Subject: small camera quadcopter for beginners

Hello,

We sell ready-to-fly kits to people who have never flown before. We need a palm-sized quadcopter with ducted propellers and a forward camera, flown through video goggles. It belongs in the 78 mm class, measured diagonally between motors, and we expect to sell 50,000 a year.

It has to drop into a case compartment 125 x 125 x 50 mm and weigh no more than 120 g ready to fly. Our charger is for 7.6 V batteries. At an average draw of 45 W we want 0.14 hours in the air, and for five seconds at a time it should pull at least twice its own weight. It must hold its place in a room without satellite signals. The pilot should be able to set the camera anywhere from 10 to 30 degrees upward with the fingers.

It will hit furniture. It should survive a 2 m fall onto a wooden floor. Use is dry, at 0 to 35 °C. A beginner must be able to change the battery without tools, and must not be able to fit it the wrong way round. The battery's case has to meet UL 94 V-0. The picture goes to our 5.8 GHz digital goggles and control comes from our 2.4 GHz handset. Settings are changed over USB-C, with plug bodies up to 12.35 x 6.5 mm.

We are aiming at 75 dollars ex works, without goggles and handset. Our maker is a plastics moulder with its own electronics line. Its tools can carry four slides at most, and the assembly bench will accept no more than 30 screws in each aircraft.

Please let us know how you would approach it.

Regards,
Product management

## Design

**What each rotor has to lift**

At the 120 g limit each rotor carries 0.29 N in hover and 0.59 N in a burst at twice the weight. I aim for 0.7 N. The parts drawn add up to 114.1 g, at which hover needs 0.28 N a rotor.

I choose a bought 1102 motor of 14,000 rpm per volt with a 40 mm class three-blade propeller, driven directly. Its torque constant is 60 / (2π x 14,000) = 0.68 mN·m per amp. Hover needs an estimated 1.2 mN·m. At 3 A, less 0.4 A of idling, the motor gives 1.8 mN·m for as long as needed. Full throttle takes about 4.7 A, or 2.9 mN·m, which is above that but well below the 5.9 mN·m it gives at 9 A. Full thrust is therefore a burst rating, and the firmware holds it to 4 A and 0.59 N a rotor, because the motor plugs carry no more continuously.

**Making room for the battery between the ducts**

A square layout in this class would put the rotors 55 mm apart both ways. I use 60 mm across and 50 mm along, which gives a diagonal of 78.1 mm. The blade tips then start 10.4 mm from the centre line instead of 7.9 mm, and the canopy, 11.7 mm to each side, covers 1.3 mm of each disc instead of 3.8 mm. Lengthwise the rings, 50 mm outside, just meet.

At 7.6 V and 45 W, 0.14 h takes 6.3 Wh. Two 3.8 V pouch cells of 840 mAh would hold 6.4 Wh and leave nothing for landing. With a fifth kept in reserve it takes 7.9 Wh, so I use cells of 1040 mAh, 8.3 mm thick. They can't lie down between the ducts: the gap there is 18 mm, and a 17 mm cell with two 1.1 mm walls needs 19.2 mm. Side by side on top they would need about 36 mm and cover nearly 8 mm of each disc. So they are stacked in a pack 21 mm wide, on a deck 20 mm above the belly. The aircraft becomes 44.8 mm high, which the case allows.

**Motors above, propellers below**

With motors under the propellers, the arms would cross the fast air leaving each duct. I hang the motors from arms above instead, where the air is slower. Thrust then presses each propeller further onto its shaft and the bell against its lower bearing, so the shaft clip only keeps the rotor from dropping out.

The blades run 1.4 mm inside a 42 mm bore. That gap is 7% of the radius, too wide for a deep duct to earn its mass. The duct is therefore a ring 3.9 mm deep with a rounded inlet, and mainly a guard.

**One part that gives, one that stays stiff**

Guard and arms could be a single moulding, but they need different plastics, and the boards have to get in between. The guard is unfilled PA6, which bends when it hits a chair. The arm frame is PA6 with 30% glass, which keeps the motors aligned.

Carbon plates would also be stiff, but they need cutting, a separate battery deck and clips for the leads. The cost aim decides for one moulded frame that includes all of these. Thrust hardly loads it: 0.7 N acting 10 mm away on a channel section of about 8 mm³ gives 0.9 MPa. Crashes govern. Two tenons under the frame's side pods enter the guard with 0.1 mm of play and take the shear.

**A battery that plugs itself in**

A loose lead and plug is cheap, but a beginner can leave it hanging in a propeller. Here the pack slides in from the rear, and its socket, in a step under its rear end, meets a blade plug under the deck. The step lets it in only one way round. Ribs centre the pack to 0.1 mm a side, and the plug floats by 0.2 mm in a pocket that takes the push.

A tongue in the canopy roof drops behind a rib on the pack, with 0.8 mm of overlap, and a finger lifts it. With the motors at their 4 A limit, the aircraft draws about 17 A in all. Two 12 A blades a rail carry that. The cells give 15.6 A continuously and 31 A for 10 s.

**Quiet for the gyro, air for the video chips**

Four M1.6 x 8 screws from below clamp guard post, heat sink ear and video board against brass stand-offs in the frame. Each reaches 4 mm into its stand-off. The same stand-offs carry the flight board in silicone dampers. With about 13 N/mm under a board of some 5 g, it resonates near 250 Hz, while the rotors turn at about 730 Hz in hover.

The video chip and its amplifier make up to 3.6 W. They bear through one soft pad on a die-cast aluminium sink in the belly. Still air can't carry that much from so small a plate, so the firmware must keep them idling until the aircraft is armed, and turn them down when they run hot. Twenty slots let air through the tub.

To hold position, an optical flow sensor and an infrared range sensor look down through the nose floor.

**A camera angle that stays put**

A motorised tilt would add mass and cost for something set once a flight. Two M2 screws squeeze silicone bushes between camera, guard lugs and canopy. The rubber is bearing, damper and brake. Stops on the guard end the movement at 0 and 40 degrees.

**What the tools ask of the shapes**

At 50,000 a year every plastic housing is injection moulded. The guard uses three slides: one for the tail port and two for the camera lugs. Its air slots open downward through the leaning foot of the tub wall, so the lower tool half forms them. Walls are mostly about 1 mm, and edges where steel shuts beside steel lean by 3 degrees. The canopy is PC-ABS. The pack is its V-0 grade, cemented shut, which needs no screws. Boards are FR4, with parts placed by machine.

**Leads, assembly and repair**

Three leads from each motor lie in the channel of its arm and plug in under the flight board. They have no slack. Eight-wire harnesses join the other boards, and the camera's coaxial lead has a loop for tilting. The receiver's aerial is in the nose and the video aerial in the tail, about 60 mm apart.

The guard is filled from above and the frame upside down. The frame is then held 20 mm over the guard while the harnesses are plugged in, lowered onto its tenons and screwed from below. Canopy, propellers and pack follow. For repair, four screws free the canopy and four more the frame.

**Check against the brief**

- Class: met, 78.1 mm.
- Size: met, 110 x 103 x 45 mm in 125 x 125 x 50 mm.
- Mass: not yet shown. The sum is 114.1 g against 120 g, but the bridges, processor and converters on the boards aren't drawn and have to be weighed.
- Charger: voltage met, 2 x 3.8 V is 7.6 V. Whether its plug fits the pack's blade socket is open; I need its drawing from you.
- Flight time: not settled. 0.8 x 7.9 Wh / 45 W is 0.14 h, with a fifth of the charge left for landing, but at the cells' nominal capacity. What they give at 6 A and 0 °C must be measured; if less, denser cells are needed. Still larger cells would eat into the burst: at the full 120 g it would be down to 2.0 times the weight, with no margin.
- Burst thrust: to be tested. 4 x 0.7 N is 2.5 times the weight, but 4.7 A exceeds the motor plugs' continuous 4 A a pole. The firmware therefore holds each motor's steady current to 4 A, which still gives 2.5 x 3.6 / 4.3 = 2.1 times the weight, and to 3 A once the cells' 10 s are up. Below 0.56 N a rotor at 4 A, or 0.59 N if the mass reaches 120 g, it needs stronger plugs.
- Holding position, goggles and handset: to be tested.
- Camera angle: range met, 0 to 40 degrees; the friction is to be tested.
- Battery change: one way round and without tools, met; the finger force on the latch is to be tested.
- UL 94 V-0: to be tested. The grade must hold its rating at 0.9 mm, the wall under the grip panels.
- USB-C: to be tested. The largest plug body has only 0.12 mm on each side, and its lower edge reaches 0.35 mm down over the tail button.
- 2 m fall: to be tested.
- 0 to 35 °C: to be tested, and the weakest point. I estimate 10 W in the flight board at full throttle, for short bursts only and with air moving. Its temperature at 35 °C has to be worked out before release; if it is too high, the board needs a heat sink.
- Slides and screws: met, three in a tool at most, of four, and 26 screws, or 30 with the screwed-in stand-offs, of 30.
- Cost: not costed. The one-piece frame, hand-set camera and cemented pack serve it, but the parts must be priced against the 75 dollars before tooling.

design.py (build123d, millimetres) builds the pieces and their assembly, and ends with product, the parts list, where each made piece names the folder of its shop programs. Its other words: bodies: what moves as one, the first standing still; joins: how the copies of a body hold; joints: a tree, each at 0 in the pose drawn; after: joints that move first; holds_by: the pair that keeps a setting, or hand, or load; stops: copies that meet at the end of a range; cables: drawn only; order: each copy with the way it comes from, and how far; show: about six seconds of the product at work; comes_out: pulls right out; limbs: a latch, tab or flap that bends as part of its piece; yearly: how many are made in a year; spec: the ratings, loads, sizes and flows of such a product; drives: what moves each axis; balances: it walks, flies, swims or balances. Part 1 of 3:

FILE: design.py
"""Ducted FPV quadcopter of the 78 mm class: four pusher rotors, a tilting camera and a slide-in two-cell pack. The nose points to +y."""
import functools
import math

from build123d import *


# Rotors
ROTOR_X, ROTOR_Y = 30, 25
QUARTERS = {1: (1, 1), 2: (-1, -1), 3: (-1, 1), 4: (1, -1)}
ROTORS = [(sx * ROTOR_X, sy * ROTOR_Y) for sx, sy in QUARTERS.values()]
SIDES = (1, -1)

# Mouldings
COVE_R = 0.5  # inside corners, half the wall
WINDOW_DRAFT, SHUT_OFF = 3, 5  # lean of the edges beside which steel shuts on steel, and of the steel's own steps

# Guard
GUARD_TOP, RIM_UNDER, THROAT_UNDER = 14.5, 12.9, 10.6
DUCT_R, LIP_R, RING_R = 21, 3, 25
GUARD_END, CORNER_Y, CORNER_R = 50.3, 51.6, 9
FLANK_ANGLE, WAIST_ANGLE, WAIST_X, WAIST_DIP = 30, 40, 45.8, 0.7
FLOOR = 1.2
# Levels of the tub: z, half width of the trays, y of the nose, y of the tail, x of the side ends, radius about the rotors
TUB = [(0, 6.3, 39.3, -47.4, 22, 24), (3, 8.8, 44.5, -49.8, 23.9, 21.5), (6, 9, 49.7, -49.9, 24, 21.3), (13.2, 9.55, 50.1, -50.1, 24.3, DUCT_R)]
TUB_ROOM = [(FLOOR, 5.8, 39, -46.8, 21.6, 24.5), (3.4, 7.5, 42.8, -48.6, 22.7, 22.7), (6.7, 7.56, 48.5, -48.7, 22.8, 22.62), (25, 7.9, 49.3, -49.2, 23.5, 22.2)]
TAIL_STEP_Y, TAIL_STEP = -35, 1.2
VENT_ANGLES, VENT_W, VENT_TOP, LINK_VENT_TOP = (12, 22, 32, 42, 52), 1.1, 4.8, 8
VENT_END_R = 23.7
POST_AT = 18  # 25.5 mm square board pattern, turned 45 degrees
POSTS = [(POST_AT, 0), (0, POST_AT), (-POST_AT, 0), (0, -POST_AT)]
POST_D, POST_TOP, POST_BORE, POST_SEAT = 5.8, 3.6, 3.8, 2
SINK_REACH, SINK_END, SINK_FLANGE, SINK_UNDER, SINK_BACK = 13.2, 3.8, 0.8, FLOOR + 0.1, FLOOR + 1.1
SINK_EAR_W, SINK_EAR_T, RISER_FROM, RISER_TO = 5.2, 1.4, 12.4, 14.9  # the sink's ears lie on the posts
SINK_PIN_D, SINK_PINS = 1.4, [(0, side * 14.7) for side in SIDES]  # they locate the video board
PORT_FACE, PORT_W, RIM_BREAK = -49.8, 12.6, 0.3  # the port's flat takes the 12.35 x 6.5 body of a USB Type-C plug
TENON_FROM, TENON_TO, TENON_HALF, TENON_L, TENON_PLAY = 22.7, 24.6, 2.2, 2.5, 0.1
RIB_T, AERIAL_CLIP, FILM_Y = 1, (6.2, 43, 9.5), -43
LUG_R, LUG_OUT, LUG_BORE = 2.7, 9.3, 3.4
FLOW_EYE_Y, RANGE_EYE_Y, BOOT_Y = 33, 26, -32

# Arm frame
FRAME_TOP, DECK_TOP, FRAME_WALL, FRAME_DRAFT = 24.5, 20, 1, 1.2
DECK_FRONT = 28  # the front wall stands ahead of the flight board's parts, which move with its dampers
DECK_REAR, DECK_HALF, BAY_HALF = -29.3, 8.4, 10.8
HULL_R, SHOULDER_X, SHOULDER_Y = 22.1, 15.8, 12.2
POD_KNEE, POD_END = (23.3, 17.8), 24.8
COVER_TOP, COVER_END = 15.3, -48.6
PAD_R, PAD_UNDER, PAD_SKIRT_R, ARM_BLEND, ARM_EDGE = 6.55, 20.5, 5.4, 9, 0.45
ROOT_BLEND, POD_CORNER = 1.6, 0.8
GUIDE_YS, GUIDE_PLAY, DECK_LEAD_IN = (-6, 8), 0.1, 0.6
ARM_ANGLE, ARM_NECK, ARM_ROOT, ARM_LENGTH, WIRE_WAY = 225, 2.2, 3.35, 25, 2.8
BRACE_FROM, BRACE_TO, BRACE_W = (21, 3.2), (31.5, 19.1), 1.7
LENS_PLAN = [(22.4, 2.5, 0.4), (16.9, 5.4, 0.3), (16.5, 5.1), (16.5, 4.2), (20, 2.2, 0.4)]
LENS_FLANGE = -1.36 * FRAME_WALL  # upright through the sloping wall
LENS_FLANGE_T, LENS_FLANGE_IN = 0.9, 0.3
MOTOR_PCD, MOTOR_SEAT, SCREW_RECESS = 6.6, 23, 0.4  # three M1.4 on 6.6, the mounting face of 11xx motors
MOTOR_HOLES = (60, 180, 300)  # from the arm's direction
PEG_D, PEG_L, PEGS = 1.4, 1.5, [(side * 6.85, y) for side in SIDES for y in (-35.5, -47.8)]
LEAD_D, LEAD_GRIP, LEAD_GRIPS = 0.8, 2.1, (9, 15)  # three motor leads, pinched at two places along each arm
EAR_HOLES = [(side * 13.3, 0) for side in SIDES]
GATE_AT, GATE_POCKET_D, GATE_POCKET = (13.3, 3.5), 3, 0.5  # the gate's stub stands in a pocket under the canopy's right ear

# Canopy
CANOPY_TOP, CANOPY_WALL, CANOPY_DRAFT = 44.8, 1, 1.2
CANOPY_HALF, NOSE_HALF, CANOPY_HEM = 11.7, 10, 21.6
FACETS = [(5.92, 0), (9.32, 1), (12.82, 6)]  # x and drop of the roof's creases
ROOF_KNEE, ROOF_SLOPE, ROOF_BLEND = 24.2, 21, 18
NOSE_Y, NOSE_RAKE, SHOULDER_STEP_Y, SHOULDER_RAKE = 46.6, 0.24, 31.56, 0.28
BROW_Z, BROW_RAKE = 36.2, 0.6
CANOPY_TAIL, BRIDGE_Y, TONGUE_TIP, TONGUE_ROOT = -46.2, -31.1, -9.9, 3.4
SLOT_FRONT, SLOT_REAR, SLOT_W, DISH_R, DISH_DEPTH = 13.3, -4.6, 2.6, 4, 1
LATCH_LIFT, LATCH_CATCH, LATCH_PLAY, BRIDGE_PLAY = 8, 0.8, 0.45, 0.15
EAR_T, EAR_X, EAR_RECESS, SILL_Z = 1.2, 15.7, 0.3, 34.8
EYE_R, EYE_OUT = 3.6, 11.1
PIVOT_Y, PIVOT_Z = 37.9, 20.5
TILT, TILT_MOST = 25, 40  # as set, and at the upper stop; the lower stop is level

# Battery pack, 77.5 x 21 x 27.8 with its step and rib
PACK_FRONT, PACK_REAR, PACK_SEAM_Y, PACK_SEAM_Z = 25.8, -51.7, -48.8, 22.5
PACK_UNDER, PACK_TOP, PACK_WALL = DECK_TOP, 42.1, 1.1
PACK_HALF, PACK_HALF_TOP, PACK_BEVEL = 10.5, 10.07, 1.85
STEP_UNDER, STEP_HALF, STEP_WALL = 15.5, 8.3, 1.1
RIB_TOP, RIB_W, PANEL_DEPTH = 43.3, 2.1, 0.2
LEDGE_X, PACK_LEAD_IN = 5.6, 1.3
PACK_CORNER = 1.5  # chamfer of the nose's upright edges; inside it clears the cells' corners

# Motor 1102 and propeller
SHAFT_D, SHAFT_END = 1.5, 10.2
BELL_D, BELL_TOP, BELL_UNDER = 13.4, 20, 15
STATOR_D, STATOR_H, STATOR_UNDER, SLOTS, POLES = 11, 2, 17.5, 9, 12
BASE_R, BASE_T, TUBE_D, BEARING_D, BEARING_H = 5.2, 2, 4.8, 4, 1.2  # 681X bearings, 1.5 x 4 x 1.2
HUB_D, HUB_GRIP, PROP_PITCH, BLADE_Z = 4.2, 0.01, 25.4, 12.3  # more grip would crack the hub; thrust presses it on
BLADE_TIP = 19.6
# Stations of a blade: radius, leading edge, trailing edge, thickness
BLADE = [(1.4, 1.2, -1.2, 1), (3.7, 2.4, -2.5, 0.9), (6, 3, -3.2, 0.8), (8.3, 2.9, -3, 0.7), (10.6, 2.6, -2.7, 0.65), (12.9, 2.3, -2.4, 0.6), (15.2, 2, -2.1, 0.55), (17.5, 1.7, -1.8, 0.5), (19.8, 1.4, -1.5, 0.45)]

# Screws
WAFER_D, WAFER_H, MOTOR_SCREW_L, SMALL_SCREW_L = 2.5, 0.5, 3, 4
STACK_D, STACK_L, STACK_CLEAR, STACK_PILOT, STACK_BOSS, STACK_END = 1.6, 8, 2, 1.35, 3.2, 20.6
SMALL_PILOT, EAR_PILOT, SMALL_BOSS, SMALL_DEPTH = 1.1, 1.2, 2.8, 3.8  # for 1.4 mm thread-forming screws, in plain and in filled nylon
LEAD_IN = 0.25
PIVOT_CLEAR, PIVOT_L, BUSH_OUT, BUSH_D = 2.2, 7, 10, 5

# Camera, about its pivot, looking along y; 14 mm wide with M2 side holes, the nano standard
CAMERA_HALF, CAMERA_FRONT, CAMERA_BACK, CAMERA_WALL = 7, 3, -6, 1.15
BARREL_R, BARREL_END, LENS_R, LENS_END, LENS_THREAD, LENS_PITCH = 5, 5, 5, 7.7, 8, 0.5  # M8 x 0.5 lens mount
SENSOR_Y, FOCUS_ROOM, INSERT_D, INSERT_L = -2.6, 0.5, 3, 3
CAMERA_HOLES = [(4.2, 4.2), (-4.2, -4.2)]
CAMERA_RIM = CAMERA_BACK + CAMERA_WALL + 0.2  # clear of the back, so that the screws clamp the board
CAMERA_BOSS, CAMERA_CLEAR, CAMERA_SCREW_L, COAX_D = 3.2, 1.3, 6, 1

# Boards: heights of their undersides, thicknesses and holes
VIDEO_Z, FLIGHT_Z, FLOW_Z, TAIL_Z, PROTECT_Z = POST_TOP + SINK_EAR_T, 13, 4.6, 9, 19.65
THICK_BOARD, THIN_BOARD = 1, 0.8
SPACER_D, SPACER_L, STUD_L, SPACER_TAP = 2.5, 9, 3.5, 5.5
SPACER_TOP = VIDEO_Z + THICK_BOARD + SPACER_L
DAMPER_D, DAMPER_NECK, DAMPER_BORE, DAMPER_GRIP, DAMPER_PLAY = 5, 3.9, 2.9, 3, 0.25
LEAD_NOTCH = [(11.2, 6.9, 0.8), (11.2, 9.8, 0.8), (14, 12.6), (17, 12.6), (17, 6.9)]  # the motor leads pass the flight board's edge here
TAIL_FRONT = -29.8
FLOW_HOLES, TAIL_HOLES, BOARD_HOLE = [(side * 4.5, 35.2) for side in SIDES], [(side * 4.9, -32.6) for side in SIDES], 1.6
FLOW_SENSOR_W, SENSOR_W, SENSOR_H = 5, 7, 5.2
BOARD_SEATS = [*[(*at, FLOW_Z) for at in FLOW_HOLES], *[(*at, TAIL_Z) for at in TAIL_HOLES]]
CHIP_W, CHIP_H, AMPLIFIER_W, AMPLIFIER_H, AMPLIFIER_AT = 10, 1.1, 4, 0.9, (-9, 0)
SINK_TOP, PAD_T, PAD_W, PAD_CORNER = 2.75, 1.5, 22, 1  # the pad is squeezed by 23% under the chip and 10% under the amplifier

# Connectors and switches: x, y, side of the board (1 on top), and the turn from facing the tail
HARNESS_SOCKETS = {"flight to video": (0, -5, -1, 180), "flight to tail": (0, -26.7, -1, 180), "flight to flow": (0, 24.6, -1, 180),
                   "video": (0, -7.4, 1, 180), "tail": (0, -39.1, 1, 180), "flow": (0, 25, 1, 180)}
COAX_SOCKETS = {"video": (0, 8.5, 1, 180), "camera": (0, -0.3, -1, 180)}
MOTOR_SOCKET, MOTOR_SOCKET_W, MOTOR_SOCKET_L, MOTOR_SOCKET_H, MOTOR_PITCH = (12.5, 2.5), 5.8, 4.4, 1.8, 1.5
MOTOR_SOCKETS = [(sx * MOTOR_SOCKET[0], sy * MOTOR_SOCKET[1], -1, 90 + 90 * sy) for sx, sy in QUARTERS.values()]
AERIAL_SOCKET, USB_SOCKET, TAIL_SWITCH = (-8.2, -4.8, 1, 180), (0, -46.2, 1, 0), (0, -45.7, -1, 0)
LINK_BUTTON, RADIO_AERIAL, LAMP_X = (12.6, 2.9, 1, 135), (5.7, 21.6), 21.1
HARNESS_H, HARNESS_END, COAX_H, COAX_END = 1.75, 2.9, 1.1, 2.8
PLUG_GRIP = 0.03
USB_W, USB_H, USB_L = 8.9, 3.2, 7.35  # USB Type-C receptacle
USB_Z = TAIL_Z + THIN_BOARD + USB_H / 2
BUTTON_W, BUTTON_H, BUTTON_Z, BUTTON_TRAVEL = 8, 1.6, 7.7, 0.25
BUTTON_FLANGE_Y = TUB_ROOM[2][3] - 0.02
PLUG_W, PLUG_REAR, PLUG_FRONT, PLUG_UNDER, PLUG_FLOAT = 13.2, -28, -25.6, 14.7, 0.2
SOCKET_FACE, SOCKET_L, SOCKET_LEAD_IN = DECK_REAR - STEP_WALL - 0.1, 5.5, 0.35
BLADES, BLADE_PITCH, BLADE_L, BLADE_H, BLADE_T, BLADE_UNDER = 6, 2, 4.4, 1.8, 0.8, 17
PIGTAIL_D, PIGTAIL_PADS = 2.3, {"plus": (-4.6, -21.2), "thermistor": (1.7, -21.8), "minus": (4.6, -21.2)}  # 18 AWG in silicone

# Cells
CELL_W, CELL_T, CELL_L, CELL_FRONT, FOAM_T = 17, 8.3, 64, 24.2, 3.6  # the foam leaves the cells 9% of swelling
CELL_PADS, CELL_PADS_Y, THERMISTOR_PADS = {"plus": 4.2, "middle": 0.9, "minus": -4.2}, -45.5, (-1.1, -46.1)
CELL_UNDER = PACK_UNDER + PACK_WALL
TAB_L, TAB_W, CELL_LEAD_D = 2, 5, 1.7  # 18 AWG in FEP
TAB_Y = CELL_FRONT - CELL_L - TAB_L


def polar(r, angle, about=(0, 0)):
    return about[0] + r * math.cos(math.radians(angle)), about[1] + r * math.sin(math.radians(angle))


def tan(angle):
    return math.tan(math.radians(angle))


def across_x(half):
    """An outline from its right half."""
    return [*half, *[(-p[0], *p[1:]) for p in reversed(half) if p[0]]]


def across_y(half):
    """An outline from its front half."""
    return [*half, *[(p[0], -p[1], *p[2:]) for p in reversed(half) if p[1]]]


def outline(corners):
    """A face through corners (u, v), or (u, v, r) where the corner is rounded."""
    ends = []
    for before, corner, after in zip([corners[-1], *corners], corners, [*corners[1:], corners[0]]):
        here = Vector(*corner[:2])
        if len(corner) == 2:
            ends.append([here])
            continue
        a, b = (Vector(*before[:2]) - here).normalized(), (Vector(*after[:2]) - here).normalized()
        half, r = math.radians(a.get_angle(b)) / 2, corner[2]
        ends.append([here + a * (r / math.tan(half)), here + (a + b).normalized() * (r / math.sin(half) - r), here + b * (r / math.tan(half))])
    edges = []
    for this, following in zip(ends, [*ends[1:], ends[0]]):
        edges += [Edge.make_three_point_arc(*this)] if len(this) == 3 else []
        edges += [Edge.make_line(this[-1], following[0])] if (this[-1] - following[0]).length > 1e-6 else []
    return Face(Wire(edges))


def rounded_box(u0, u1, v0, v1, r):
    return [(u0, v0, r), (u1, v0, r), (u1, v1, r), (u0, v1, r)]


def along_z(corners, z0, z1, draft=0):
    """A plan (x, y) drawn from z0 to z1, narrowing by the draft."""
    with BuildPart() as block:
        extrude(Pos(0, 0, z0) * outline(corners), amount=abs(z1 - z0), dir=(0, 0, math.copysign(1, z1 - z0)), taper=draft)
    return block.part


def along_x(corners, x0, x1):
    """A side view (y, z) drawn from x0 to x1."""
    return Solid.extrude(Plane.YZ.offset(x0) * outline(corners), (x1 - x0, 0, 0))


def along_y(corners, y0, y1):
    """A front view (x, z) drawn from y0 to y1."""
    return Solid.extrude(Plane.XZ.offset(-y0) * outline(corners), (0, y1 - y0, 0))


def turned(corners):
    """A profile (r, z) revolved about z."""
    return Solid.revolve(Plane.XZ * outline(corners), 360, Axis.Z)


def pin(d, z0, z1, draft=0):
    """A round boss or core pin, d across at z0, narrowing toward z1."""
    return turned([(0, z0), (d / 2, z0), (d / 2 - abs(z1 - z0) * tan(draft), z1), (0, z1)])


def pilot(d, z0, z1):
    """A cored hole for a thread-forming screw, with a lead-in at z0."""
    return turned([(0, z0), (d / 2 + LEAD_IN, z0), (d / 2, z0 + math.copysign(LEAD_IN, z1 - z0)), (d / 2 - abs(z1 - z0) * tan(0.5), z1), (0, z1)])


def stacked(levels):
    """A faceted solid through plans, given as (z, corners)."""
    return Solid.make_loft([Pos(0, 0, z) * outline(corners).outer_wire() for z, corners in levels], ruled=True)


def mirrored(shape):
    """The shape and its twin on the left."""
    return [shape, shape.mirror(Plane.YZ)]


def fourfold(shape):
    """A shape of the front right quarter, in all four."""
    return [*mirrored(shape), *mirrored(shape.mirror(Plane.XZ))]


def ridges(solid, least, most=100):
    """The outward edges at which a solid's skin turns by an angle between these two."""
    rims = [(face, set(face.edges())) for face in solid.faces()]

    def is_ridge(edge):
        normals = [face.normal_at(edge @ 0.5) for face, rim in rims if edge in rim]
        return least < normals[0].get_angle(normals[-1]) < most and not solid.is_inside(edge @ 0.5 + (normals[0] - normals[-1]).normalized() * 0.05)
    return solid.edges().filter_by(is_ridge)


ARM = Pos(ROTOR_X, ROTOR_Y) * Rot(0, 0, ARM_ANGLE)  # x runs from the front right pad toward the hull
ON_SIDE = Rot(0, 90, 0)  # lays z along x


def guard_plan():
    """Four rings joined by straight flanks, corner bumpers and two waists."""
    rotor = (ROTOR_X, ROTOR_Y)
    flank, waist = polar(RING_R, FLANK_ANGLE, rotor), polar(RING_R, -WAIST_ANGLE, rotor)
    bumper = (flank[0] - (CORNER_Y - flank[1]) * tan(FLANK_ANGLE), CORNER_Y, CORNER_R)
    ring = (*polar(RING_R / math.cos(math.radians(FLANK_ANGLE + WAIST_ANGLE) / 2), (FLANK_ANGLE - WAIST_ANGLE) / 2, rotor), RING_R)
    apex = waist[0] - waist[1] * tan(WAIST_ANGLE)
    waist_r = (WAIST_X - apex) / (1 / math.cos(math.radians(WAIST_ANGLE)) - 1)
    return across_x(across_y([(6.8, GUARD_END, 4), (12.6, GUARD_END - 1.4, 14), bumper, ring, (apex, 0, waist_r)])), waist_r


def tub(levels, corner):
    """The tub with its nose and tail trays, before the ducts shape its walls."""
    with BuildPart() as body:
        add(stacked([(z, across_x([(w - corner, nose), (w, nose - corner * 0.6), (w, ROTOR_Y), (side, ROTOR_Y), (side, -ROTOR_Y), (w, -ROTOR_Y), (w, tail + corner * 0.6), (w - corner, tail)]))
                     for z, w, nose, tail, side, _ in levels]))
        step, z = TAIL_STEP_Y + (0.6 if levels[0][0] else 0), levels[0][0]
        add(along_x([(step + 1.5, z - 0.3), (step, z + TAIL_STEP), (-60, z + TAIL_STEP), (-60, z - 0.3)], -12, 12), mode=Mode.SUBTRACT)
    return body.part


@functools.cache
def tub_room():
    wall = [(row[5], row[0]) for row in (*TUB_ROOM[:2], TUB_ROOM[-1])]
    with BuildPart() as room:
        add(tub(TUB_ROOM, 1))
        with Locations(*ROTORS):
            add(turned([(0, FLOOR), *wall, (0, wall[-1][1])]), mode=Mode.SUBTRACT)
    return room.part


def nose_bevel():
    """The broken edge of the recess under the lens."""
    half, nose = TUB_ROOM[2][1], TUB_ROOM[2][2] + 0.3
    return stacked([(z, rounded_box(-half - k, half + k, PIVOT_Y + 6.2 - k, nose + k, 0.8 + k)) for z, k in ((GUARD_TOP - RIM_BREAK - 0.3, -0.25), (GUARD_TOP + 0.1, RIM_BREAK + 0.15))])


def duct_air():
    """The bore of a duct, with its bell mouth."""
    wall = [(row[5], row[0]) for row in TUB[:2]]
    return turned([(0, 0), *wall, (DUCT_R, GUARD_TOP - LIP_R - 0.1), (DUCT_R + 0.05, GUARD_TOP + 0.02, LIP_R), (DUCT_R + LIP_R + 0.4, GUARD_TOP + 0.02), (0, GUARD_TOP + 1)])


def vents():
    """Five slots in each wall of the tub; the link button is reached through a taller one."""
    def slot(angle, top):
        blade = along_x(across_x([(VENT_W / 2, top, 0.4), (VENT_W / 2 + (top + 1) * tan(WINDOW_DRAFT), -1)]), DUCT_R - 0.5, RING_R)
        reach = along_y([(0, -1), (VENT_END_R, -1), (VENT_END_R - (top + 2) * tan(SHUT_OFF), top + 1), (0, top + 1)], -2, 2)
        return Pos(ROTOR_X, ROTOR_Y) * Rot(0, 0, 180 + angle) * (blade & reach)
    return [slot(angle, LINK_VENT_TOP) if angle == VENT_ANGLES[-1] and not k else copy for angle in VENT_ANGLES for k, copy in enumerate(fourfold(slot(angle, VENT_TOP)))]


def sink_plan(grow=0):
    """The heat sink's outline: a cross with hollow flanks."""
    reach, end = SINK_REACH + grow, SINK_END + grow * 0.4
    return across_x(across_y([(end, reach, 1.2 + grow), (7.6 + grow * 0.7, 7.6 + grow * 0.7, 12), (reach, end, 1.2 + grow)]))


def belly_openings():
    """All that the lower half of the mould forms in the floor; its pins end flat against the upper half."""
    return [along_z(sink_plan(0.2), -1, FLOOR),
            *[Pos(*at) * turned([(0, -1), (POST_BORE / 2 + 0.3, -1), (POST_BORE / 2 + 0.3, 0), (POST_BORE / 2, 0.3), (POST_BORE / 2 - 0.05, POST_SEAT), (STACK_CLEAR / 2, POST_SEAT), (STACK_CLEAR / 2, POST_TOP), (0, POST_TOP)]) for at in POSTS],
            Pos(0, FLOW_EYE_Y) * turned([(0, -1), (2.8, -1), (1.8, 0.6), (1.8, FLOOR), (0, FLOOR)]),
            along_z(rounded_box(-3.3, 3.3, RANGE_EYE_Y - 1.7, RANGE_EYE_Y + 1.7, 1.2), -1, FLOOR),
            Pos(0, BOOT_Y) * pin(1.2, -1, FLOOR), *vents()]


def tail_openings():
    """The port's flat, and in it the mouths of the USB-C socket (8.9 x 3.2) and of the tail button."""
    return [along_y(rounded_box(-PORT_W / 2, PORT_W / 2, BUTTON_Z - BUTTON_H, GUARD_TOP + 0.6, 0.5), -60, PORT_FACE),
            along_y(rounded_box(-USB_W / 2 - 0.15, USB_W / 2 + 0.15, USB_Z - USB_H / 2 - 0.15, USB_Z + USB_H / 2 + 0.15, 1.3), -60, -48),
            along_y(rounded_box(-BUTTON_W / 2 - 0.15, BUTTON_W / 2 + 0.15, BUTTON_Z - BUTTON_H / 2 - 0.15, BUTTON_Z + BUTTON_H / 2 + 0.15, 0.6), -60, -48)]


def board_pilots():
    return [Pos(*at) * pilot(SMALL_PILOT, 0, -SMALL_DEPTH) for at in BOARD_SEATS]


def tenon(play=0):
    """Under the tip of the right pod; with play, its mortise in the guard. The two take the shear of a crash."""
    plan = rounded_box(TENON_FROM - 10 * play, TENON_TO + play, -TENON_HALF - play, TENON_HALF + play, 0.5)
    with BuildPart() as key:
        add(along_z(plan, GUARD_TOP + play, GUARD_TOP - TENON_L - 2 * play, 0.6))
        if not play:
            chamfer(key.edges().group_by(Axis.Z)[0], 0.4)
    return key.part


def tray_ribs():
    """Stops that take a USB plug's push off the tail board, ledges under the battery plug, and a notch that grips the receiver's aerial"""
    foot, wall = FLOOR - 0.2, TUB_ROOM[2][1] + 0.5

    def rib(y, top, corners):
        lean = (top - foot) * tan(0.55)
        return along_x([(y - lean, foot), (y + RIB_T + lean, foot), (y + RIB_T, top), (y, top)], -10, 10) & along_y(corners, -60, 60)
    stop_top, ledge_top, (x, y, z) = TAIL_Z + THIN_BOARD - 0.1, PLUG_UNDER - PLUG_FLOAT, AERIAL_CLIP
    stop = rib(TAIL_FRONT + 0.05, stop_top, [(5.1, foot), (6, foot), (wall, 3.6), (wall, stop_top), (5.2, stop_top)])
    ledge = rib(PLUG_FRONT - RIB_T - 0.2, ledge_top, [(5.6, foot), (6, foot), (wall, 3.6), (wall, RIM_UNDER), (7.25, RIM_UNDER + 0.6), (7.2, ledge_top), (5.75, ledge_top)])
    clip = rib(y, z + 1.2, [(wall, 4.4), (x - 1.6, 3), (x - 1.5, z + 1.2), (x - 0.6, z + 1.2), (x - 0.1, z - 0.5), (x + 0.1, z - 0.5), (x + 0.6, z + 1.2), (wall, z + 1.2)])
    return [*mirrored(stop), *mirrored(ledge), clip]


def lug_bore():
    return Pos(0, PIVOT_Y, PIVOT_Z) * ON_SIDE * pin(LUG_BORE, 7.4, 12)


@functools.cache
def make_guard():
    plan, waist_r = guard_plan()
    stop_y, stop_z = PIVOT_Y + CAMERA_BACK, PIVOT_Z + CAMERA_BACK * tan(TILT_MOST / 2)
    with BuildPart() as guard:
        add(along_z(plan, RIM_UNDER, GUARD_TOP))
        fillet(guard.edges().group_by(Axis.Z)[-1], 0.5)
        with Locations(*[(side * (WAIST_X + waist_r), 0) for side in SIDES]):  # the waists dip outward
            add(turned([(0, GUARD_TOP - WAIST_DIP), (waist_r - 0.4, GUARD_TOP - WAIST_DIP), (waist_r + 6.2, GUARD_TOP + 0.1), (0, GUARD_TOP + 0.1)]), mode=Mode.SUBTRACT)
        with Locations(*ROTORS):  # collars, coved into the rim
            add(turned([(DUCT_R - 0.5, THROAT_UNDER), (DUCT_R + 1, THROAT_UNDER), (DUCT_R + 1.4, RIM_UNDER - 0.4, 1.8), (RING_R - 0.4, RIM_UNDER + 0.1), (DUCT_R - 0.5, RIM_UNDER + 0.1)]))
        add(tub(TUB, 2.7))
        add(mirrored(along_z(across_y([(23.5, 0.55), (38, 0.55, 2), (41.8, 3.1), (42.4, 2.2), (39.1, 0, 0.4)]), RIM_UNDER + 0.1, 11.4)))  # forked keels under the waists
        add(mirrored(along_z(rounded_box(TENON_FROM, TENON_TO + 1.3, -3.6, 3.6, 0.5), RIM_UNDER + 0.1, THROAT_UNDER + 0.1, 1)))  # round the mortises
        with Locations(*ROTORS):
            add(duct_air(), mode=Mode.SUBTRACT)
        lug = [(stop_y - 0.9, RIM_UNDER + 0.1), (stop_y - 0.8, stop_z - 0.3), (PIVOT_Y - LUG_R - 0.05, stop_z - 0.3, 0.5), (PIVOT_Y - LUG_R + 0.05, PIVOT_Z + LUG_R, LUG_R - 0.1), (PIVOT_Y + 1.9, PIVOT_Z + LUG_R, LUG_R - 0.1), (PIVOT_Y + 5.4, RIM_UNDER + 0.1)]
        add(mirrored(along_x(lug, 7, LUG_OUT + 0.2) & along_y([(6, 12), (LUG_OUT + 0.1, 12), (LUG_OUT - 0.05, 25), (6, 25)], 25, 50)))
        add(along_y(across_x([(5, COVER_TOP), (6.5, GUARD_TOP - 0.3)]), -GUARD_END + 0.6, -48.5))  # bridge over the USB socket
        add([tub_room(), nose_bevel(), *mirrored(tenon(TENON_PLAY))], mode=Mode.SUBTRACT)
        add(tray_ribs())
        # Stops of the camera: its back lies on their faces when level, and on their slopes when fully up
        stop = along_x([(stop_y - 1.4, FLOOR - 0.2), (stop_y + 0.15, FLOOR - 0.2), (stop_y, stop_z), (stop_y - 1.1, stop_z + 1.1 / tan(TILT_MOST))], 5, 9)
        add(mirrored(stop & along_y([(5.7, FLOOR - 0.2), (6.2, FLOOR - 0.2), (8, 3.4), (8.4, 13), (8.2, 21), (6, 21)], 25, 50)))
        with Locations(*POSTS):
            add(turned([(0, 1), (POST_D / 2, 1), (POST_D / 2 - 0.1, POST_TOP - 0.5), (POST_D / 2 - 0.6, POST_TOP), (0, POST_TOP)]))
        foot = FLOOR - 0.1
        add([Pos(x, y) * pin(SMALL_BOSS + 2 * (top - foot) * tan(1), foot, top, 1) for x, y, top in BOARD_SEATS])
        add([*board_pilots(), *belly_openings(), *tail_openings(), *mirrored(lug_bore())], mode=Mode.SUBTRACT)
    return guard.part


def pod_slope(x):
    """Height of the side pod's slope."""
    return FRAME_TOP - (x - SHOULDER_X) * (FRAME_TOP - POD_KNEE[1]) / (POD_KNEE[0] - SHOULDER_X)


def pod_layer(top, under):
    """What lies between two heights over the right pod's slope."""
    return along_y([(x, pod_slope(x) + dz) for x, dz in ((0, top), (40, top), (40, under), (0, under))], -20, 20)


def bay(wall=0):
    """The trough in which the pack slides. Ramped ribs in its walls centre the pack."""
    cove = () if wall else (COVE_R,)
    trough = along_y(across_x([(BAY_HALF - 1.5 + wall * 0.4, DECK_TOP - wall, *cove), (BAY_HALF + wall, DECK_TOP + 1.5 - wall * 0.4, *cove), (BAY_HALF + wall + 0.2, FRAME_TOP + 1)]), -60, 60)
    face, root = PACK_HALF + GUIDE_PLAY, BAY_HALF + 0.5
    ribs = [along_z([(root, y - 5), (root, y + 2), (face, y + 0.8), (face, y - 0.8)], DECK_TOP + 1, FRAME_TOP + 0.5, 0.55) for y in GUIDE_YS]
    return trough if wall else trough - [copy for rib in ribs for copy in mirrored(rib)]


@functools.cache
def hull(wall=0):
    """The frame's body between the ducts; with a wall, the room under it."""
    low, top, lean = GUARD_TOP - bool(wall), FRAME_TOP - wall, 10 * tan(FRAME_DRAFT)
    with BuildPart() as body:
        add(along_y(across_x([(SHOULDER_X - wall * 0.4, top), (POD_KNEE[0] - wall * 0.85, POD_KNEE[1] - wall * 0.6, 1.5), (POD_END - wall * 0.65, low)]), -40, 40))
        add(stacked([(z, across_x([(DECK_HALF - 2.4 - wall * 0.4 - k * 0.4, DECK_FRONT - wall - k), (DECK_HALF + 1 - wall - k, DECK_FRONT - 3.4 - wall * 0.4 - k * 0.4), (30, DECK_FRONT - 3.4 - wall * 0.4 - k * 0.4), (30, -ROTOR_Y), (DECK_HALF - wall - k, -ROTOR_Y), (DECK_HALF - wall - k, DECK_REAR + wall + k)]))
                     for z, k in ((GUARD_TOP - 1, -0.1 * lean), (FRAME_TOP, lean))]), mode=Mode.INTERSECT)
        with Locations(*ROTORS):
            add(pin(2 * (HULL_R + wall + lean), FRAME_TOP, GUARD_TOP - 2, FRAME_DRAFT), mode=Mode.SUBTRACT)
        add(bay(wall), mode=Mode.SUBTRACT)
        if not wall:  # the pods' tips have bevelled corners
            add(fourfold(along_z([(POD_END + 0.3, 2.3), (POD_END + 0.3, 6), (POD_END - POD_CORNER - 1, 6), (POD_END - POD_CORNER - 1, 4.4)], FRAME_TOP, GUARD_TOP - 1, 1)), mode=Mode.SUBTRACT)
        for side in SIDES:  # the shoulders end at the arms
            add(along_x([(side * (SHOULDER_Y - wall), FRAME_TOP + 1), (side * (SHOULDER_Y + 1.5 - wall), DECK_TOP - wall), (side * 40, DECK_TOP - wall), (side * 40, FRAME_TOP + 1)], -15, 15), mode=Mode.SUBTRACT)
    return body.part


def frame_room():
    """The hollow under the deck, the shoulders and the pods, with coved corners"""
    with BuildPart() as room:
        add(hull(FRAME_WALL))
        corners = ridges(room.solid(), 30).filter_by_position(Axis.Z, GUARD_TOP, FRAME_TOP)
        fillet(corners.filter_by(lambda edge: edge.length > 1.1 or abs(edge.center().X) > SHOULDER_X), COVE_R)
    return room.part


@functools.cache
def arm_skin():
    """One arm with its pad, along x, drafted down to the parting."""
    with BuildPart() as arm:
        with BuildSketch(Plane.XY.offset(GUARD_TOP)) as plan:
            Circle(PAD_R)
            add(outline(across_y([(4, ARM_NECK), (ARM_LENGTH, ARM_ROOT)])))
            fillet(plan.vertices().filter_by_position(Axis.X, 5, 7), ARM_BLEND)
        extrude(amount=FRAME_TOP - GUARD_TOP, taper=FRAME_DRAFT)
        chamfer(arm.edges().group_by(Axis.Z)[-1], ARM_EDGE)
    return arm.part


def root_blend():
    """Rounds the corner between the front right arm and its pod."""
    def plan(lean):
        flank = ARM_ROOT - 0.2 - lean
        return [(HULL_R - 2.6, flank - 0.25), (HULL_R - 0.25 + lean, flank, ROOT_BLEND), (HULL_R - 0.4 + lean, flank + 2.2), (HULL_R + 0.1 + lean, flank + 2.2), (HULL_R + 0.5, flank - 0.5), (HULL_R - 2.6, flank - 0.5)]
    return (ARM * stacked([(GUARD_TOP, plan(0)), (FRAME_TOP, plan((FRAME_TOP - GUARD_TOP) * tan(FRAME_DRAFT)))])) & pod_layer(-0.05, -20)


def arm_belly():
    """All below an arm and its pad."""
    return along_y([(-8, GUARD_TOP - 1), (-8, PAD_UNDER), (7.2, PAD_UNDER), (19.6, 17.8, 2), (21.3, GUARD_TOP - 1)], -8, 8)


BRACE_RUN = Vector(*BRACE_TO) - Vector(*BRACE_FROM)
BRACE = Pos(*BRACE_FROM) * Rot(0, 0, math.degrees(math.atan2(BRACE_RUN.Y, BRACE_RUN.X)))  # x runs from the right pod toward the front pad
BRACE_UNDER = [(1.6, GUARD_TOP), (2.6, GUARD_TOP + 1.6, 1), (BRACE_RUN.length - 2.2, PAD_UNDER), (BRACE_RUN.length, PAD_UNDER)]


def brace():
    """The thin stay from the side pod up to the pad's skirt."""
    return BRACE * along_y([(0, GUARD_TOP), *BRACE_UNDER, (BRACE_RUN.length, PAD_UNDER + 2.4), (0, GUARD_TOP + 3.2)], -BRACE_W / 2, BRACE_W / 2)


def tail_cover():
    return along_z(across_x([(DECK_HALF, DECK_REAR + 0.5), (DECK_HALF + 0.4, -36), (DECK_HALF + 0.4, COVER_END, 1.5)]), GUARD_TOP, COVER_TOP)


def frame_top_cuts():
    """All that the upper half of the mould forms in the frame's skin."""
    recess = along_z(across_y([(MOTOR_PCD / 2 - 1.55, 1.45, 1.4), (PAD_R + 1, 1.8)]), FRAME_TOP - SCREW_RECESS, FRAME_TOP + 1)
    pad = [ARM * Rot(0, 0, angle) * cut for angle in MOTOR_HOLES for cut in (recess, Pos(MOTOR_PCD / 2, 0) * pin(1.5, FRAME_TOP, MOTOR_SEAT))]
    edge, low = DECK_REAR + (DECK_TOP - GUARD_TOP) * tan(FRAME_DRAFT), DECK_TOP - DECK_LEAD_IN
    lead_in = along_x([(edge - 0.3, low - 0.3), (edge + DECK_LEAD_IN + 0.3, DECK_TOP + 0.3), (edge - 0.3, DECK_TOP + 0.3)], -BAY_HALF, BAY_HALF)  # for the pack's nose
    return [bay(), lead_in, *[copy for cut in pad for copy in fourfold(cut)],
            *[Pos(*at) * pilot(EAR_PILOT, FRAME_TOP, FRAME_TOP - SMALL_DEPTH) for at in EAR_HOLES]]


def lens_window(grow=0):
    face = outline(across_y(LENS_PLAN))
    return Solid.extrude(Pos(0, 0, GUARD_TOP + 1) * (Face(face.outer_wire().offset_2d(grow)) if grow else face), (0, 0, 10))


def plug_way():
    """The battery plug's blades pass the rear wall here"""
    half = PLUG_W / 2 - 0.9
    flanks = along_y(across_x([(half, DECK_TOP - FRAME_WALL), (half + (DECK_TOP - FRAME_WALL - GUARD_TOP) * tan(WINDOW_DRAFT), GUARD_TOP)]), -60, 0)
    return flanks & along_z(rounded_box(-half - 0.3, half + 0.3, DECK_REAR - BLADE_L - 0.5, DECK_REAR + 2.2, 0.5), GUARD_TOP - 1, DECK_TOP, 1)


@functools.cache
def frame_body():
    """Hull, arms, braces and tail cover, before they are hollowed."""
    with BuildPart() as body:
        add([hull(), tail_cover(), *fourfold(ARM * (arm_skin() - arm_belly())), *fourfold(root_blend() - ARM * arm_belly()), *fourfold(brace())])
    return body.part


@functools.cache
def make_arm_frame():
    channel = along_x(across_x([(WIRE_WAY / 2 - 0.1, FRAME_TOP - 1.2, 0.4), (WIRE_WAY / 2 + 0.1, GUARD_TOP - 1)]), 4, ARM_LENGTH - 1)
    grip = [(LEAD_GRIP / 2, FRAME_TOP), (LEAD_GRIP / 2 + 0.03, PAD_UNDER + 1.2), (WIRE_WAY / 2 + 0.2, PAD_UNDER + 0.3), (WIRE_WAY / 2 + 0.2, FRAME_TOP)]
    channel -= [along_x([(side * y, z) for y, z in grip], x - 0.5, x + 0.5) for x in LEAD_GRIPS for side in SIDES]
    seat = turned([(0, PAD_UNDER - 1), (PAD_SKIRT_R + 0.3, PAD_UNDER), (PAD_SKIRT_R, PAD_UNDER + 0.3), (PAD_SKIRT_R - 0.1, MOTOR_SEAT, COVE_R), (1.7, MOTOR_SEAT), (1.6, MOTOR_SEAT + 0.6), (0, MOTOR_SEAT + 0.6)])
    with BuildPart() as frame:
        add(frame_body())
        add([frame_room(), *fourfold(ARM * channel), *fourfold(ARM * seat)], mode=Mode.SUBTRACT)
        for x, y in POSTS:  # bosses of the spacers' studs
            add(Pos(x, y) * pin(STACK_BOSS + 0.3, FRAME_TOP, SPACER_TOP, 1) & hull(FRAME_WALL / 2))
            add(Pos(x, y) * pilot(STACK_PILOT, SPACER_TOP, STACK_END), mode=Mode.SUBTRACT)
        web = along_z(rounded_box(BAY_HALF, POST_AT - 1.1, -RIB_T / 2, RIB_T / 2, 0.1), FRAME_TOP, SPACER_TOP + 2.5, 0.55)  # ties a side boss to the bay's wall
        heel = along_z(rounded_box(TENON_FROM - 0.06, POD_END + 0.5, -5, 5, 0.1), DECK_TOP, GUARD_TOP, 0.6)  # the tenon's root
        add([*mirrored(web & hull(FRAME_WALL / 2)), *mirrored(heel & hull(FRAME_WALL / 2)), *mirrored(tenon())])
        with Locations(*EAR_HOLES):
            add(pin(SMALL_BOSS + 0.4, FRAME_TOP - 0.5, FRAME_TOP - SMALL_DEPTH - 0.8, 1))
        with Locations(*PEGS):  # they locate the frame in the guard's tail tray
            add(pin(PEG_D, GUARD_TOP + 0.1, GUARD_TOP - PEG_L, 3))
        stop = PLUG_FRONT + PLUG_FLOAT  # the battery plug floats between these ribs and the rear wall
        add(mirrored(along_z(rounded_box(PLUG_W / 2 - 1.3, PLUG_W / 2 + 0.7, stop - 0.03, stop + 1.2, 0.2), DECK_TOP - 0.5, PLUG_UNDER + 0.5, 0.55)))
        add([plug_way(), *mirrored(lens_window(0.1)), *frame_top_cuts()], mode=Mode.SUBTRACT)
    return frame.part


def make_indicator_lens():
    """A light guide flush with the pod's slope, on a flange that is glued under it."""
    with BuildPart() as lens:
        add(lens_window() & pod_layer(0.05, LENS_FLANGE - LENS_FLANGE_T))
        add(Pos(-LENS_FLANGE_IN, 0) * lens_window() & pod_layer(LENS_FLANGE, LENS_FLANGE - LENS_FLANGE_T))
    return lens.part


def dish(drop):
    """The hollow round the latch slot, lowered by drop."""
    r, rise = SLOT_W / 2, DISH_DEPTH / (DISH_R - SLOT_W / 2)
    profile = [(0, CANOPY_TOP - DISH_DEPTH - drop), (r + 0.2, CANOPY_TOP - DISH_DEPTH - drop), (DISH_R + 0.2 / rise, CANOPY_TOP + 0.2 - drop), (0, CANOPY_TOP + 0.2 - drop)]
    with BuildPart() as hollow:
        add(along_y(across_x(profile[1:3]), SLOT_REAR + r - 1, SLOT_FRONT - r))
        with Locations((0, SLOT_REAR + r - 1), (0, SLOT_FRONT - r)):
            add(turned(profile))
    return hollow.part


@functools.cache
def hood(wall=0):
    """The canopy's faceted skin, closed and carried down past its hem; with a wall, the room inside."""
    def plan(z):
        up, lean = z - CANOPY_HEM, (z - CANOPY_HEM) * tan(CANOPY_DRAFT) + wall
        nose, step = NOSE_Y - up * NOSE_RAKE - max(z - brow, 0) * BROW_RAKE - wall * 1.05, SHOULDER_STEP_Y - up * SHOULDER_RAKE - wall * 0.45
        return across_x([(NOSE_HALF - 3.8 - lean + wall * 0.7, nose), (NOSE_HALF - lean, nose - 2.4 + wall * 0.45), (NOSE_HALF - lean, step + 1.9, *cove), (CANOPY_HALF - lean, step), (CANOPY_HALF - lean, -52 - wall)])
    top, brow, cove = CANOPY_TOP - wall * 1.04, BROW_Z - wall * 0.5, () if wall else (COVE_R,)
    side_view = Plane.YZ * outline([(-55, 0), (-55, top), (ROOF_KNEE - wall * 0.2, top, ROOF_BLEND - wall), (50, top - (50 - ROOF_KNEE + wall * 0.2) * tan(ROOF_SLOPE)), (50, 0)])
    creases = [Vector(x - wall * shift, 0, -drop + wall * lift) for (x, drop), shift, lift in zip(FACETS, (0.1, 0.6, 0.6), (0, 0.14, 0.14))]
    with BuildPart() as body:
        add(Solid.extrude(Pos(-creases[0]) * side_view, creases[0] * 2))
        for a, b in zip(creases, creases[1:]):
            add(mirrored(Solid.extrude(Pos(a) * side_view, b - a)))
        add(stacked([(z, plan(z)) for z in (GUARD_TOP - wall, brow, CANOPY_TOP + 1)]), mode=Mode.INTERSECT)
        if wall:  # coves between the roof, the flanks, the shoulders and the nose
            fillet(ridges(body.solid(), 20).filter_by_position(Axis.Z, GUARD_TOP, CANOPY_TOP).filter_by_position(Axis.Y, CANOPY_TAIL, NOSE_Y + 2), COVE_R)
        add(dish(wall), mode=Mode.SUBTRACT)
    return body.part


def hem():
    """All below the canopy's lower edge."""
    return along_x([(-60, 10), (-60, 36), (-33, 29.8), (-9.7, FRAME_TOP), (9.2, FRAME_TOP), (12.9, 27.6, 1), (28.8, CANOPY_HEM + 0.4, 3), (33, CANOPY_HEM), (41.8, CANOPY_HEM), (48, 25.6), (60, 25.6), (60, 10)], -30, 30)


def lens_mouth():
    return along_y(across_x([(6, 31.2, 2.6), (6.3, 15)]), 41.5, 50)


def cheek_openings():
    """The vent and the screw hole of the right cheek."""
    vent = [(41, 25.6, 0.4), (40.7, 28.3), (35.3, 32.6, 0.4), (34.2, 30.6), (36.6, 28.4), (37, 27.2), (39.2, 25.4)]
    return [along_x(vent, 8, 13), Pos(0, PIVOT_Y, PIVOT_Z) * ON_SIDE * pin(PIVOT_CLEAR, 8, 13)]

def lug_pocket():
    """Room for the guard's lug and its bush behind the right eye."""
    r = LUG_R + 0.25
    arch = along_x(rounded_box(PIVOT_Y - r, PIVOT_Y + r, 15, PIVOT_Z + r, r - 0.05), 8, BUSH_OUT)
    return arch + along_x(rounded_box(PIVOT_Y - EYE_R - 0.2, PIVOT_Y + EYE_R + 0.2, 14, CANOPY_HEM + 0.1, 0.05), 8, BUSH_OUT)


def gate_pocket():
    """Room under the right ear for the stub of the arm frame's gate"""
    return Pos(*GATE_AT) * pin(GATE_POCKET_D, FRAME_TOP, FRAME_TOP + GATE_POCKET, 10)


def pack_window():
    """Between the tongue and the bridge, down to the side rails."""
    plan = across_x([(3.6, BRIDGE_Y, 2), (13, BRIDGE_Y + 9.3), (13, TONGUE_ROOT - 0.3), (8.7, TONGUE_ROOT, 1.2), (4.9, -1.2, 9), (4.6, TONGUE_TIP, 4.4)])
    sill = [(-40, SILL_Z + 14), (-40, SILL_Z + 5), (-23.8, SILL_Z + 3.8), (-6, SILL_Z, 4), (-0.8, SILL_Z + 0.3, 1.5), (TONGUE_ROOT - 0.4, SILL_Z + 4.5), (TONGUE_ROOT + 1.6, SILL_Z + 14)]
    return along_z(plan, CANOPY_TOP + 0.1, SILL_Z - 1, WINDOW_DRAFT) & along_x(sill, -14, 14)


def canopy_reach():
    """All ahead of the tapered tail's edge."""
    return along_z(across_x([(13, 55), (13, -30.8), (5.4, -39, 2), (3.5, CANOPY_TAIL, 1)]), CANOPY_TOP + 0.1, PIVOT_Z, -WINDOW_DRAFT)


@functools.cache
def make_canopy():
    ear = [(CANOPY_HALF - 0.6, 9.2), (CANOPY_HALF + 0.1, 9.2), (CANOPY_HALF + 0.4, 7.6, 3), (EAR_X, 3.9, 1.5), (EAR_X, -3.7, 1.5), (CANOPY_HALF - 0.1, -9.7), (CANOPY_HALF - 0.6, -9.7)]
    with BuildPart() as canopy:
        add(hood())
        add([hood(CANOPY_WALL), hem(), lens_mouth()], mode=Mode.SUBTRACT)
        add(canopy_reach(), mode=Mode.INTERSECT)
        add(pack_window(), mode=Mode.SUBTRACT)
        tooth, under = RIB_TOP - LATCH_CATCH, CANOPY_TOP - DISH_DEPTH - CANOPY_WALL  # the tongue's tooth, ramped at its rear
        add(along_x([(SLOT_REAR + 0.8, under + 0.3), (SLOT_REAR + 0.8, tooth), (SLOT_REAR - 1, tooth), (SLOT_REAR - 2.8, under + 0.8)], -SLOT_W / 2 - 0.1, SLOT_W / 2 + 0.1))
        add(along_z(rounded_box(-SLOT_W / 2, SLOT_W / 2, SLOT_REAR, SLOT_FRONT, SLOT_W / 2), 37, CANOPY_TOP + 1), mode=Mode.SUBTRACT)
        flank, ear_top = CANOPY_HALF - (FRAME_TOP + EAR_T - CANOPY_HEM) * tan(CANOPY_DRAFT), FRAME_TOP + EAR_T
        coved = [(NOSE_HALF, FRAME_TOP), (EAR_X + 1, FRAME_TOP), (EAR_X + 1, ear_top), (flank, ear_top, COVE_R), (flank - 0.2, ear_top + 1), (NOSE_HALF, ear_top + 1)]
        add(mirrored(along_z(ear, FRAME_TOP, ear_top + 1) & along_y(coved, -12, 12)))
        with Locations(*[(*at, ear_top) for at in EAR_HOLES]):
            add([pin(WAFER_D + 0.3, -EAR_RECESS, COVE_R), pin(1.6, -EAR_T, 0)], mode=Mode.SUBTRACT)
        add(gate_pocket(), mode=Mode.SUBTRACT)
        eye = turned([(0, NOSE_HALF - 0.8), (EYE_R, NOSE_HALF - 0.8), (EYE_R, EYE_OUT, 0.3), (0, EYE_OUT)])
        add(mirrored(Pos(0, PIVOT_Y, PIVOT_Z) * ON_SIDE * eye))
        add([copy for cut in (*cheek_openings(), lug_pocket()) for copy in mirrored(cut)], mode=Mode.SUBTRACT)
        # Runners under the bridge keep the pack down
        add(mirrored(along_x([(-32.5, CANOPY_TOP - 0.8), (-33, PACK_TOP + BRIDGE_PLAY), (-37, PACK_TOP + BRIDGE_PLAY), (-39.5, CANOPY_TOP - 0.8)], 3.4, 4.3)))
    return canopy.part


def pack_section(inset=0):
    """Across the pack; with an inset, inside its wall."""
    low, top, k = PACK_UNDER + inset, PACK_TOP - inset, inset * 0.4
    return across_x([(PACK_HALF_TOP - PACK_BEVEL - k, top), (PACK_HALF_TOP - inset, PACK_TOP - PACK_BEVEL - k), (PACK_HALF - inset, PACK_UNDER + 1.6 + k), (PACK_HALF - 1.6 - k, low)])


@functools.cache
def pack_body(inset=0):
    """The pack from its nose to the cap; with an inset, the room inside, open to the rear."""
    front, k = PACK_FRONT - inset, inset * 0.6
    with BuildPart() as body:
        add(along_y(pack_section(inset), PACK_SEAM_Y - bool(inset), front + 1))
        add(stacked([(z, across_x([(PACK_HALF - PACK_CORNER - inset * 0.4, front - lean), (PACK_HALF + 1 - inset * 0.4, front - lean - PACK_CORNER - 1), (PACK_HALF + 1, -60)])) for z, lean in ((PACK_UNDER - 1, 0), (PACK_TOP + 1, 0.3))]), mode=Mode.INTERSECT)
        add(along_x([(front - 2.3 + k, PACK_TOP + 1 - inset), (front + 1, PACK_TOP - 2.3 + k - inset), (front + 1, PACK_TOP + 1)], -12, 12), mode=Mode.SUBTRACT)
        under, ramp = PACK_UNDER + inset, PACK_LEAD_IN - inset * 0.75  # it lifts the nose onto the deck
        add(along_x([(front - ramp - 1, under - 1), (front + 1, under + ramp + 1), (front + 1, under - 1)], -12, 12), mode=Mode.SUBTRACT)
    return body.part


def pack_panels():
    """Shallow grip panels on the right flank; the upper two run over the bevel."""
    def panel(corners):
        return along_x(corners, 7, 12) - along_y(across_x([(x - 1, z + 1), *flank]), -60, 30)
    (x, z), *flank = pack_section(PANEL_DEPTH)[:4]
    top, knee = PACK_TOP + 0.5, PACK_TOP - PACK_BEVEL - 0.2
    return [panel([(22, top), (0.9, top), (1, knee), (3.5, 31.4), (22, 31.4)]), panel([(-4.3, top), (-32.4, top), (-36.5, 34.4), (-33, 30.2), (-12, 30.2), (-4.4, knee)]),
            panel([(22, 27.6), (-31, 27.6), (-34, 25.6), (-31, 23.8), (22, 23.8)])]


@functools.cache
def make_pack_cover():
    front, rear = SLOT_FRONT - LATCH_PLAY, SLOT_REAR + LATCH_PLAY
    with BuildPart() as cover:
        add(pack_body())
        add([pack_body(PACK_WALL), along_z(rounded_box(-15, 15, -60, 30, 1), 10, PACK_SEAM_Z)], mode=Mode.SUBTRACT)
        # The latch rib: its ramp lifts the canopy's tongue, its rear end stands against the slot
        add(along_z(rounded_box(-RIB_W / 2, RIB_W / 2, rear, front, RIB_W / 2), PACK_TOP - 0.2, RIB_TOP) & along_x([(rear - 1, PACK_TOP - 1), (front + 1, PACK_TOP - 1), (front + 1, PACK_TOP - 0.2), (front - 4.2, RIB_TOP + 0.1), (rear - 1, RIB_TOP + 0.1)], -2, 2))
        add([copy for cut in pack_panels() for copy in mirrored(cut)], mode=Mode.SUBTRACT)
        trim = [(8.6, -4), (4.8, -10, 2), (4.8, -28, 2), (8.6, -33.6), (8.6, -33.2), (5.05, -27.9, 1.8), (5.05, -10.1, 1.8), (8.6, -4.45)]
        add(along_z(trim, PACK_TOP - 0.1, PACK_TOP + 1), mode=Mode.SUBTRACT)  # fine line along the top
    return cover.part


def pack_step(wall=0):
    """The step under the pack's rear end, which houses the socket; with a wall, its room."""
    return along_z(across_x([(STEP_HALF - wall, DECK_REAR - wall, 1.3 - wall), (STEP_HALF - wall, PACK_SEAM_Y + 0.1 + wall, 1.3 - wall)]), PACK_UNDER + (PACK_WALL + 0.1 if wall else 0.3), STEP_UNDER + wall, 1)


def socket_window():
    return along_y(rounded_box(-PLUG_W / 2 + 0.6, PLUG_W / 2 - 0.6, BLADE_UNDER - 0.3, BLADE_UNDER + BLADE_H + 0.3, 0.3), DECK_REAR - STEP_WALL - 0.2, DECK_REAR + 1)


@functools.cache
def make_pack_base():
    back = SOCKET_FACE - SOCKET_L - 0.1
    with BuildPart() as base:
        add(pack_body() & along_z(rounded_box(-15, 15, -60, 30, 1), 10, PACK_SEAM_Z))
        add(pack_step())
        add([pack_body(PACK_WALL), pack_step(STEP_WALL), socket_window()], mode=Mode.SUBTRACT)
        lip = PACK_HALF - PACK_WALL - 0.1  # locates the cover for cementing
        add(mirrored(along_y([(lip - 0.75, PACK_UNDER + 0.8), (lip + 0.3, PACK_UNDER + 1.5), (lip + 0.3, PACK_SEAM_Z), (lip, PACK_SEAM_Z), (lip - 0.02, PACK_SEAM_Z + 0.8), (lip - 0.72, PACK_SEAM_Z + 0.8)], -44, 20)))
        for y in (back - 0.6, PACK_SEAM_Y + 3):  # ledges for the board; the front pair backs the socket
            add(mirrored(along_z(rounded_box(LEDGE_X, STEP_HALF - 0.5, y - 0.6, y + 0.6, 0.2), STEP_UNDER + 0.5, PROTECT_Z, 0.5)))
    return base.part


def cap_room():
    return along_y(pack_section(PACK_WALL + 1.1), PACK_REAR + PACK_WALL + 0.1, PACK_SEAM_Y + 2)


def make_pack_cap():
    with BuildPart() as cap:
        add(along_y(pack_section(), PACK_REAR, PACK_SEAM_Y))
        chamfer(cap.edges().group_by(Axis.Y)[0], 1)
        add(along_y(pack_section(PACK_WALL + 0.1), PACK_SEAM_Y - 0.5, PACK_SEAM_Y + 1))  # spigot
        add(cap_room(), mode=Mode.SUBTRACT)
    return cap.part


def make_motor_base():
    """Built along its arm: the leads leave toward +x."""
    under = MOTOR_SEAT - BASE_T
    with BuildPart() as base:
        with BuildSketch(Plane.XY.offset(under)):
            Circle(BASE_R)
            with PolarLocations(BASE_R + 0.4, 3):
                Circle(2.4, mode=Mode.SUBTRACT)
            with PolarLocations(MOTOR_PCD / 2, 3, MOTOR_HOLES[0]):
                Circle(0.7, mode=Mode.SUBTRACT)
        extrude(amount=BASE_T)
        add(turned([(0, under), (BASE_R + 1, under), (BASE_R + 1, MOTOR_SEAT - 1.4), (BASE_R - 0.4, MOTOR_SEAT), (0, MOTOR_SEAT)]), mode=Mode.INTERSECT)  # its rim is chamfered
        add(pin(TUBE_D, under, STATOR_UNDER - 0.5))
        add([pin(BEARING_D, MOTOR_SEAT, MOTOR_SEAT - 0.4 - BEARING_H), pin(BEARING_D, STATOR_UNDER - 0.5, STATOR_UNDER - 0.5 + BEARING_H), pin(BEARING_D - 0.8, MOTOR_SEAT, BELL_UNDER)], mode=Mode.SUBTRACT)
    return base.part


def make_motor_stator():
    with BuildPart() as stator:
        with BuildSketch(Plane.XY.offset(STATOR_UNDER)):
            Circle(STATOR_D / 2)
            Circle(STATOR_D / 2 - 0.45, mode=Mode.SUBTRACT)
            with PolarLocations(STATOR_D / 2, SLOTS, 180 / SLOTS):
                Rectangle(1.5, 0.8, mode=Mode.SUBTRACT)
            Circle(TUBE_D / 2 + 0.55)
            with PolarLocations(4, SLOTS):
                Rectangle(2.4, 0.9)
            Circle(TUBE_D / 2, mode=Mode.SUBTRACT)
        extrude(amount=STATOR_H)
    return stator.part


def make_motor_winding():
    """Nine coils on the teeth, and the ring of wire that links them."""
    coil = along_x(rounded_box(-1.05, 1.05, STATOR_UNDER - 0.8, STATOR_UNDER + STATOR_H + 0.8, 0.8), 3.1, 4.9) - along_x(rounded_box(-0.45, 0.45, STATOR_UNDER, STATOR_UNDER + STATOR_H, 0.01), 2, 6)
    with BuildPart() as winding:
        with PolarLocations(0, SLOTS):
            add(coil)
        add(turned([(2.8, STATOR_UNDER + STATOR_H + 0.1), (3.5, STATOR_UNDER + STATOR_H + 0.1), (3.5, STATOR_UNDER + STATOR_H + 0.6), (2.8, STATOR_UNDER + STATOR_H + 0.6)]))
    return winding.part


def make_motor_bearing():
    with BuildPart() as bearing:
        add(turned([(SHAFT_D / 2 + 0.015, 0), (1.05, 0), (1.05, 0.15), (1.7, 0.15), (1.7, 0), (BEARING_D / 2, 0), (BEARING_D / 2, BEARING_H), (1.7, BEARING_H), (1.7, BEARING_H - 0.15), (1.05, BEARING_H - 0.15), (1.05, BEARING_H), (SHAFT_D / 2 + 0.015, BEARING_H)]))
    return bearing.part


def make_motor_bell():
    """Steel ring, spoked end and shaft in one."""
    r, race = BELL_D / 2, STATOR_UNDER - 0.55
    with BuildPart() as bell:
        add(turned([(0, SHAFT_END), (SHAFT_D / 2 - 0.15, SHAFT_END), (SHAFT_D / 2, SHAFT_END + 0.3), (SHAFT_D / 2, BELL_UNDER), (2.2, BELL_UNDER), (r - 0.5, BELL_UNDER + 0.5), (r, BELL_UNDER + 1), (r, BELL_TOP), (r - 0.35, BELL_TOP),
                    (r - 0.35, BELL_UNDER + 1.25), (1.6, BELL_UNDER + 0.9), (1, race), (SHAFT_D / 2, race), (SHAFT_D / 2, MOTOR_SEAT - 0.35), (0.5, MOTOR_SEAT - 0.35), (0.5, MOTOR_SEAT - 0.05), (SHAFT_D / 2, MOTOR_SEAT - 0.05), (SHAFT_D / 2, MOTOR_SEAT + 0.25), (0, MOTOR_SEAT + 0.25)]))
        with BuildSketch(Plane.XY.offset(BELL_UNDER)):
            Circle(r - 1.3)
            Circle(2.7, mode=Mode.SUBTRACT)
            with PolarLocations(r / 2, 3):
                Rectangle(r, 1.3, mode=Mode.SUBTRACT)
        extrude(amount=1.5, mode=Mode.SUBTRACT)
    return bell.part
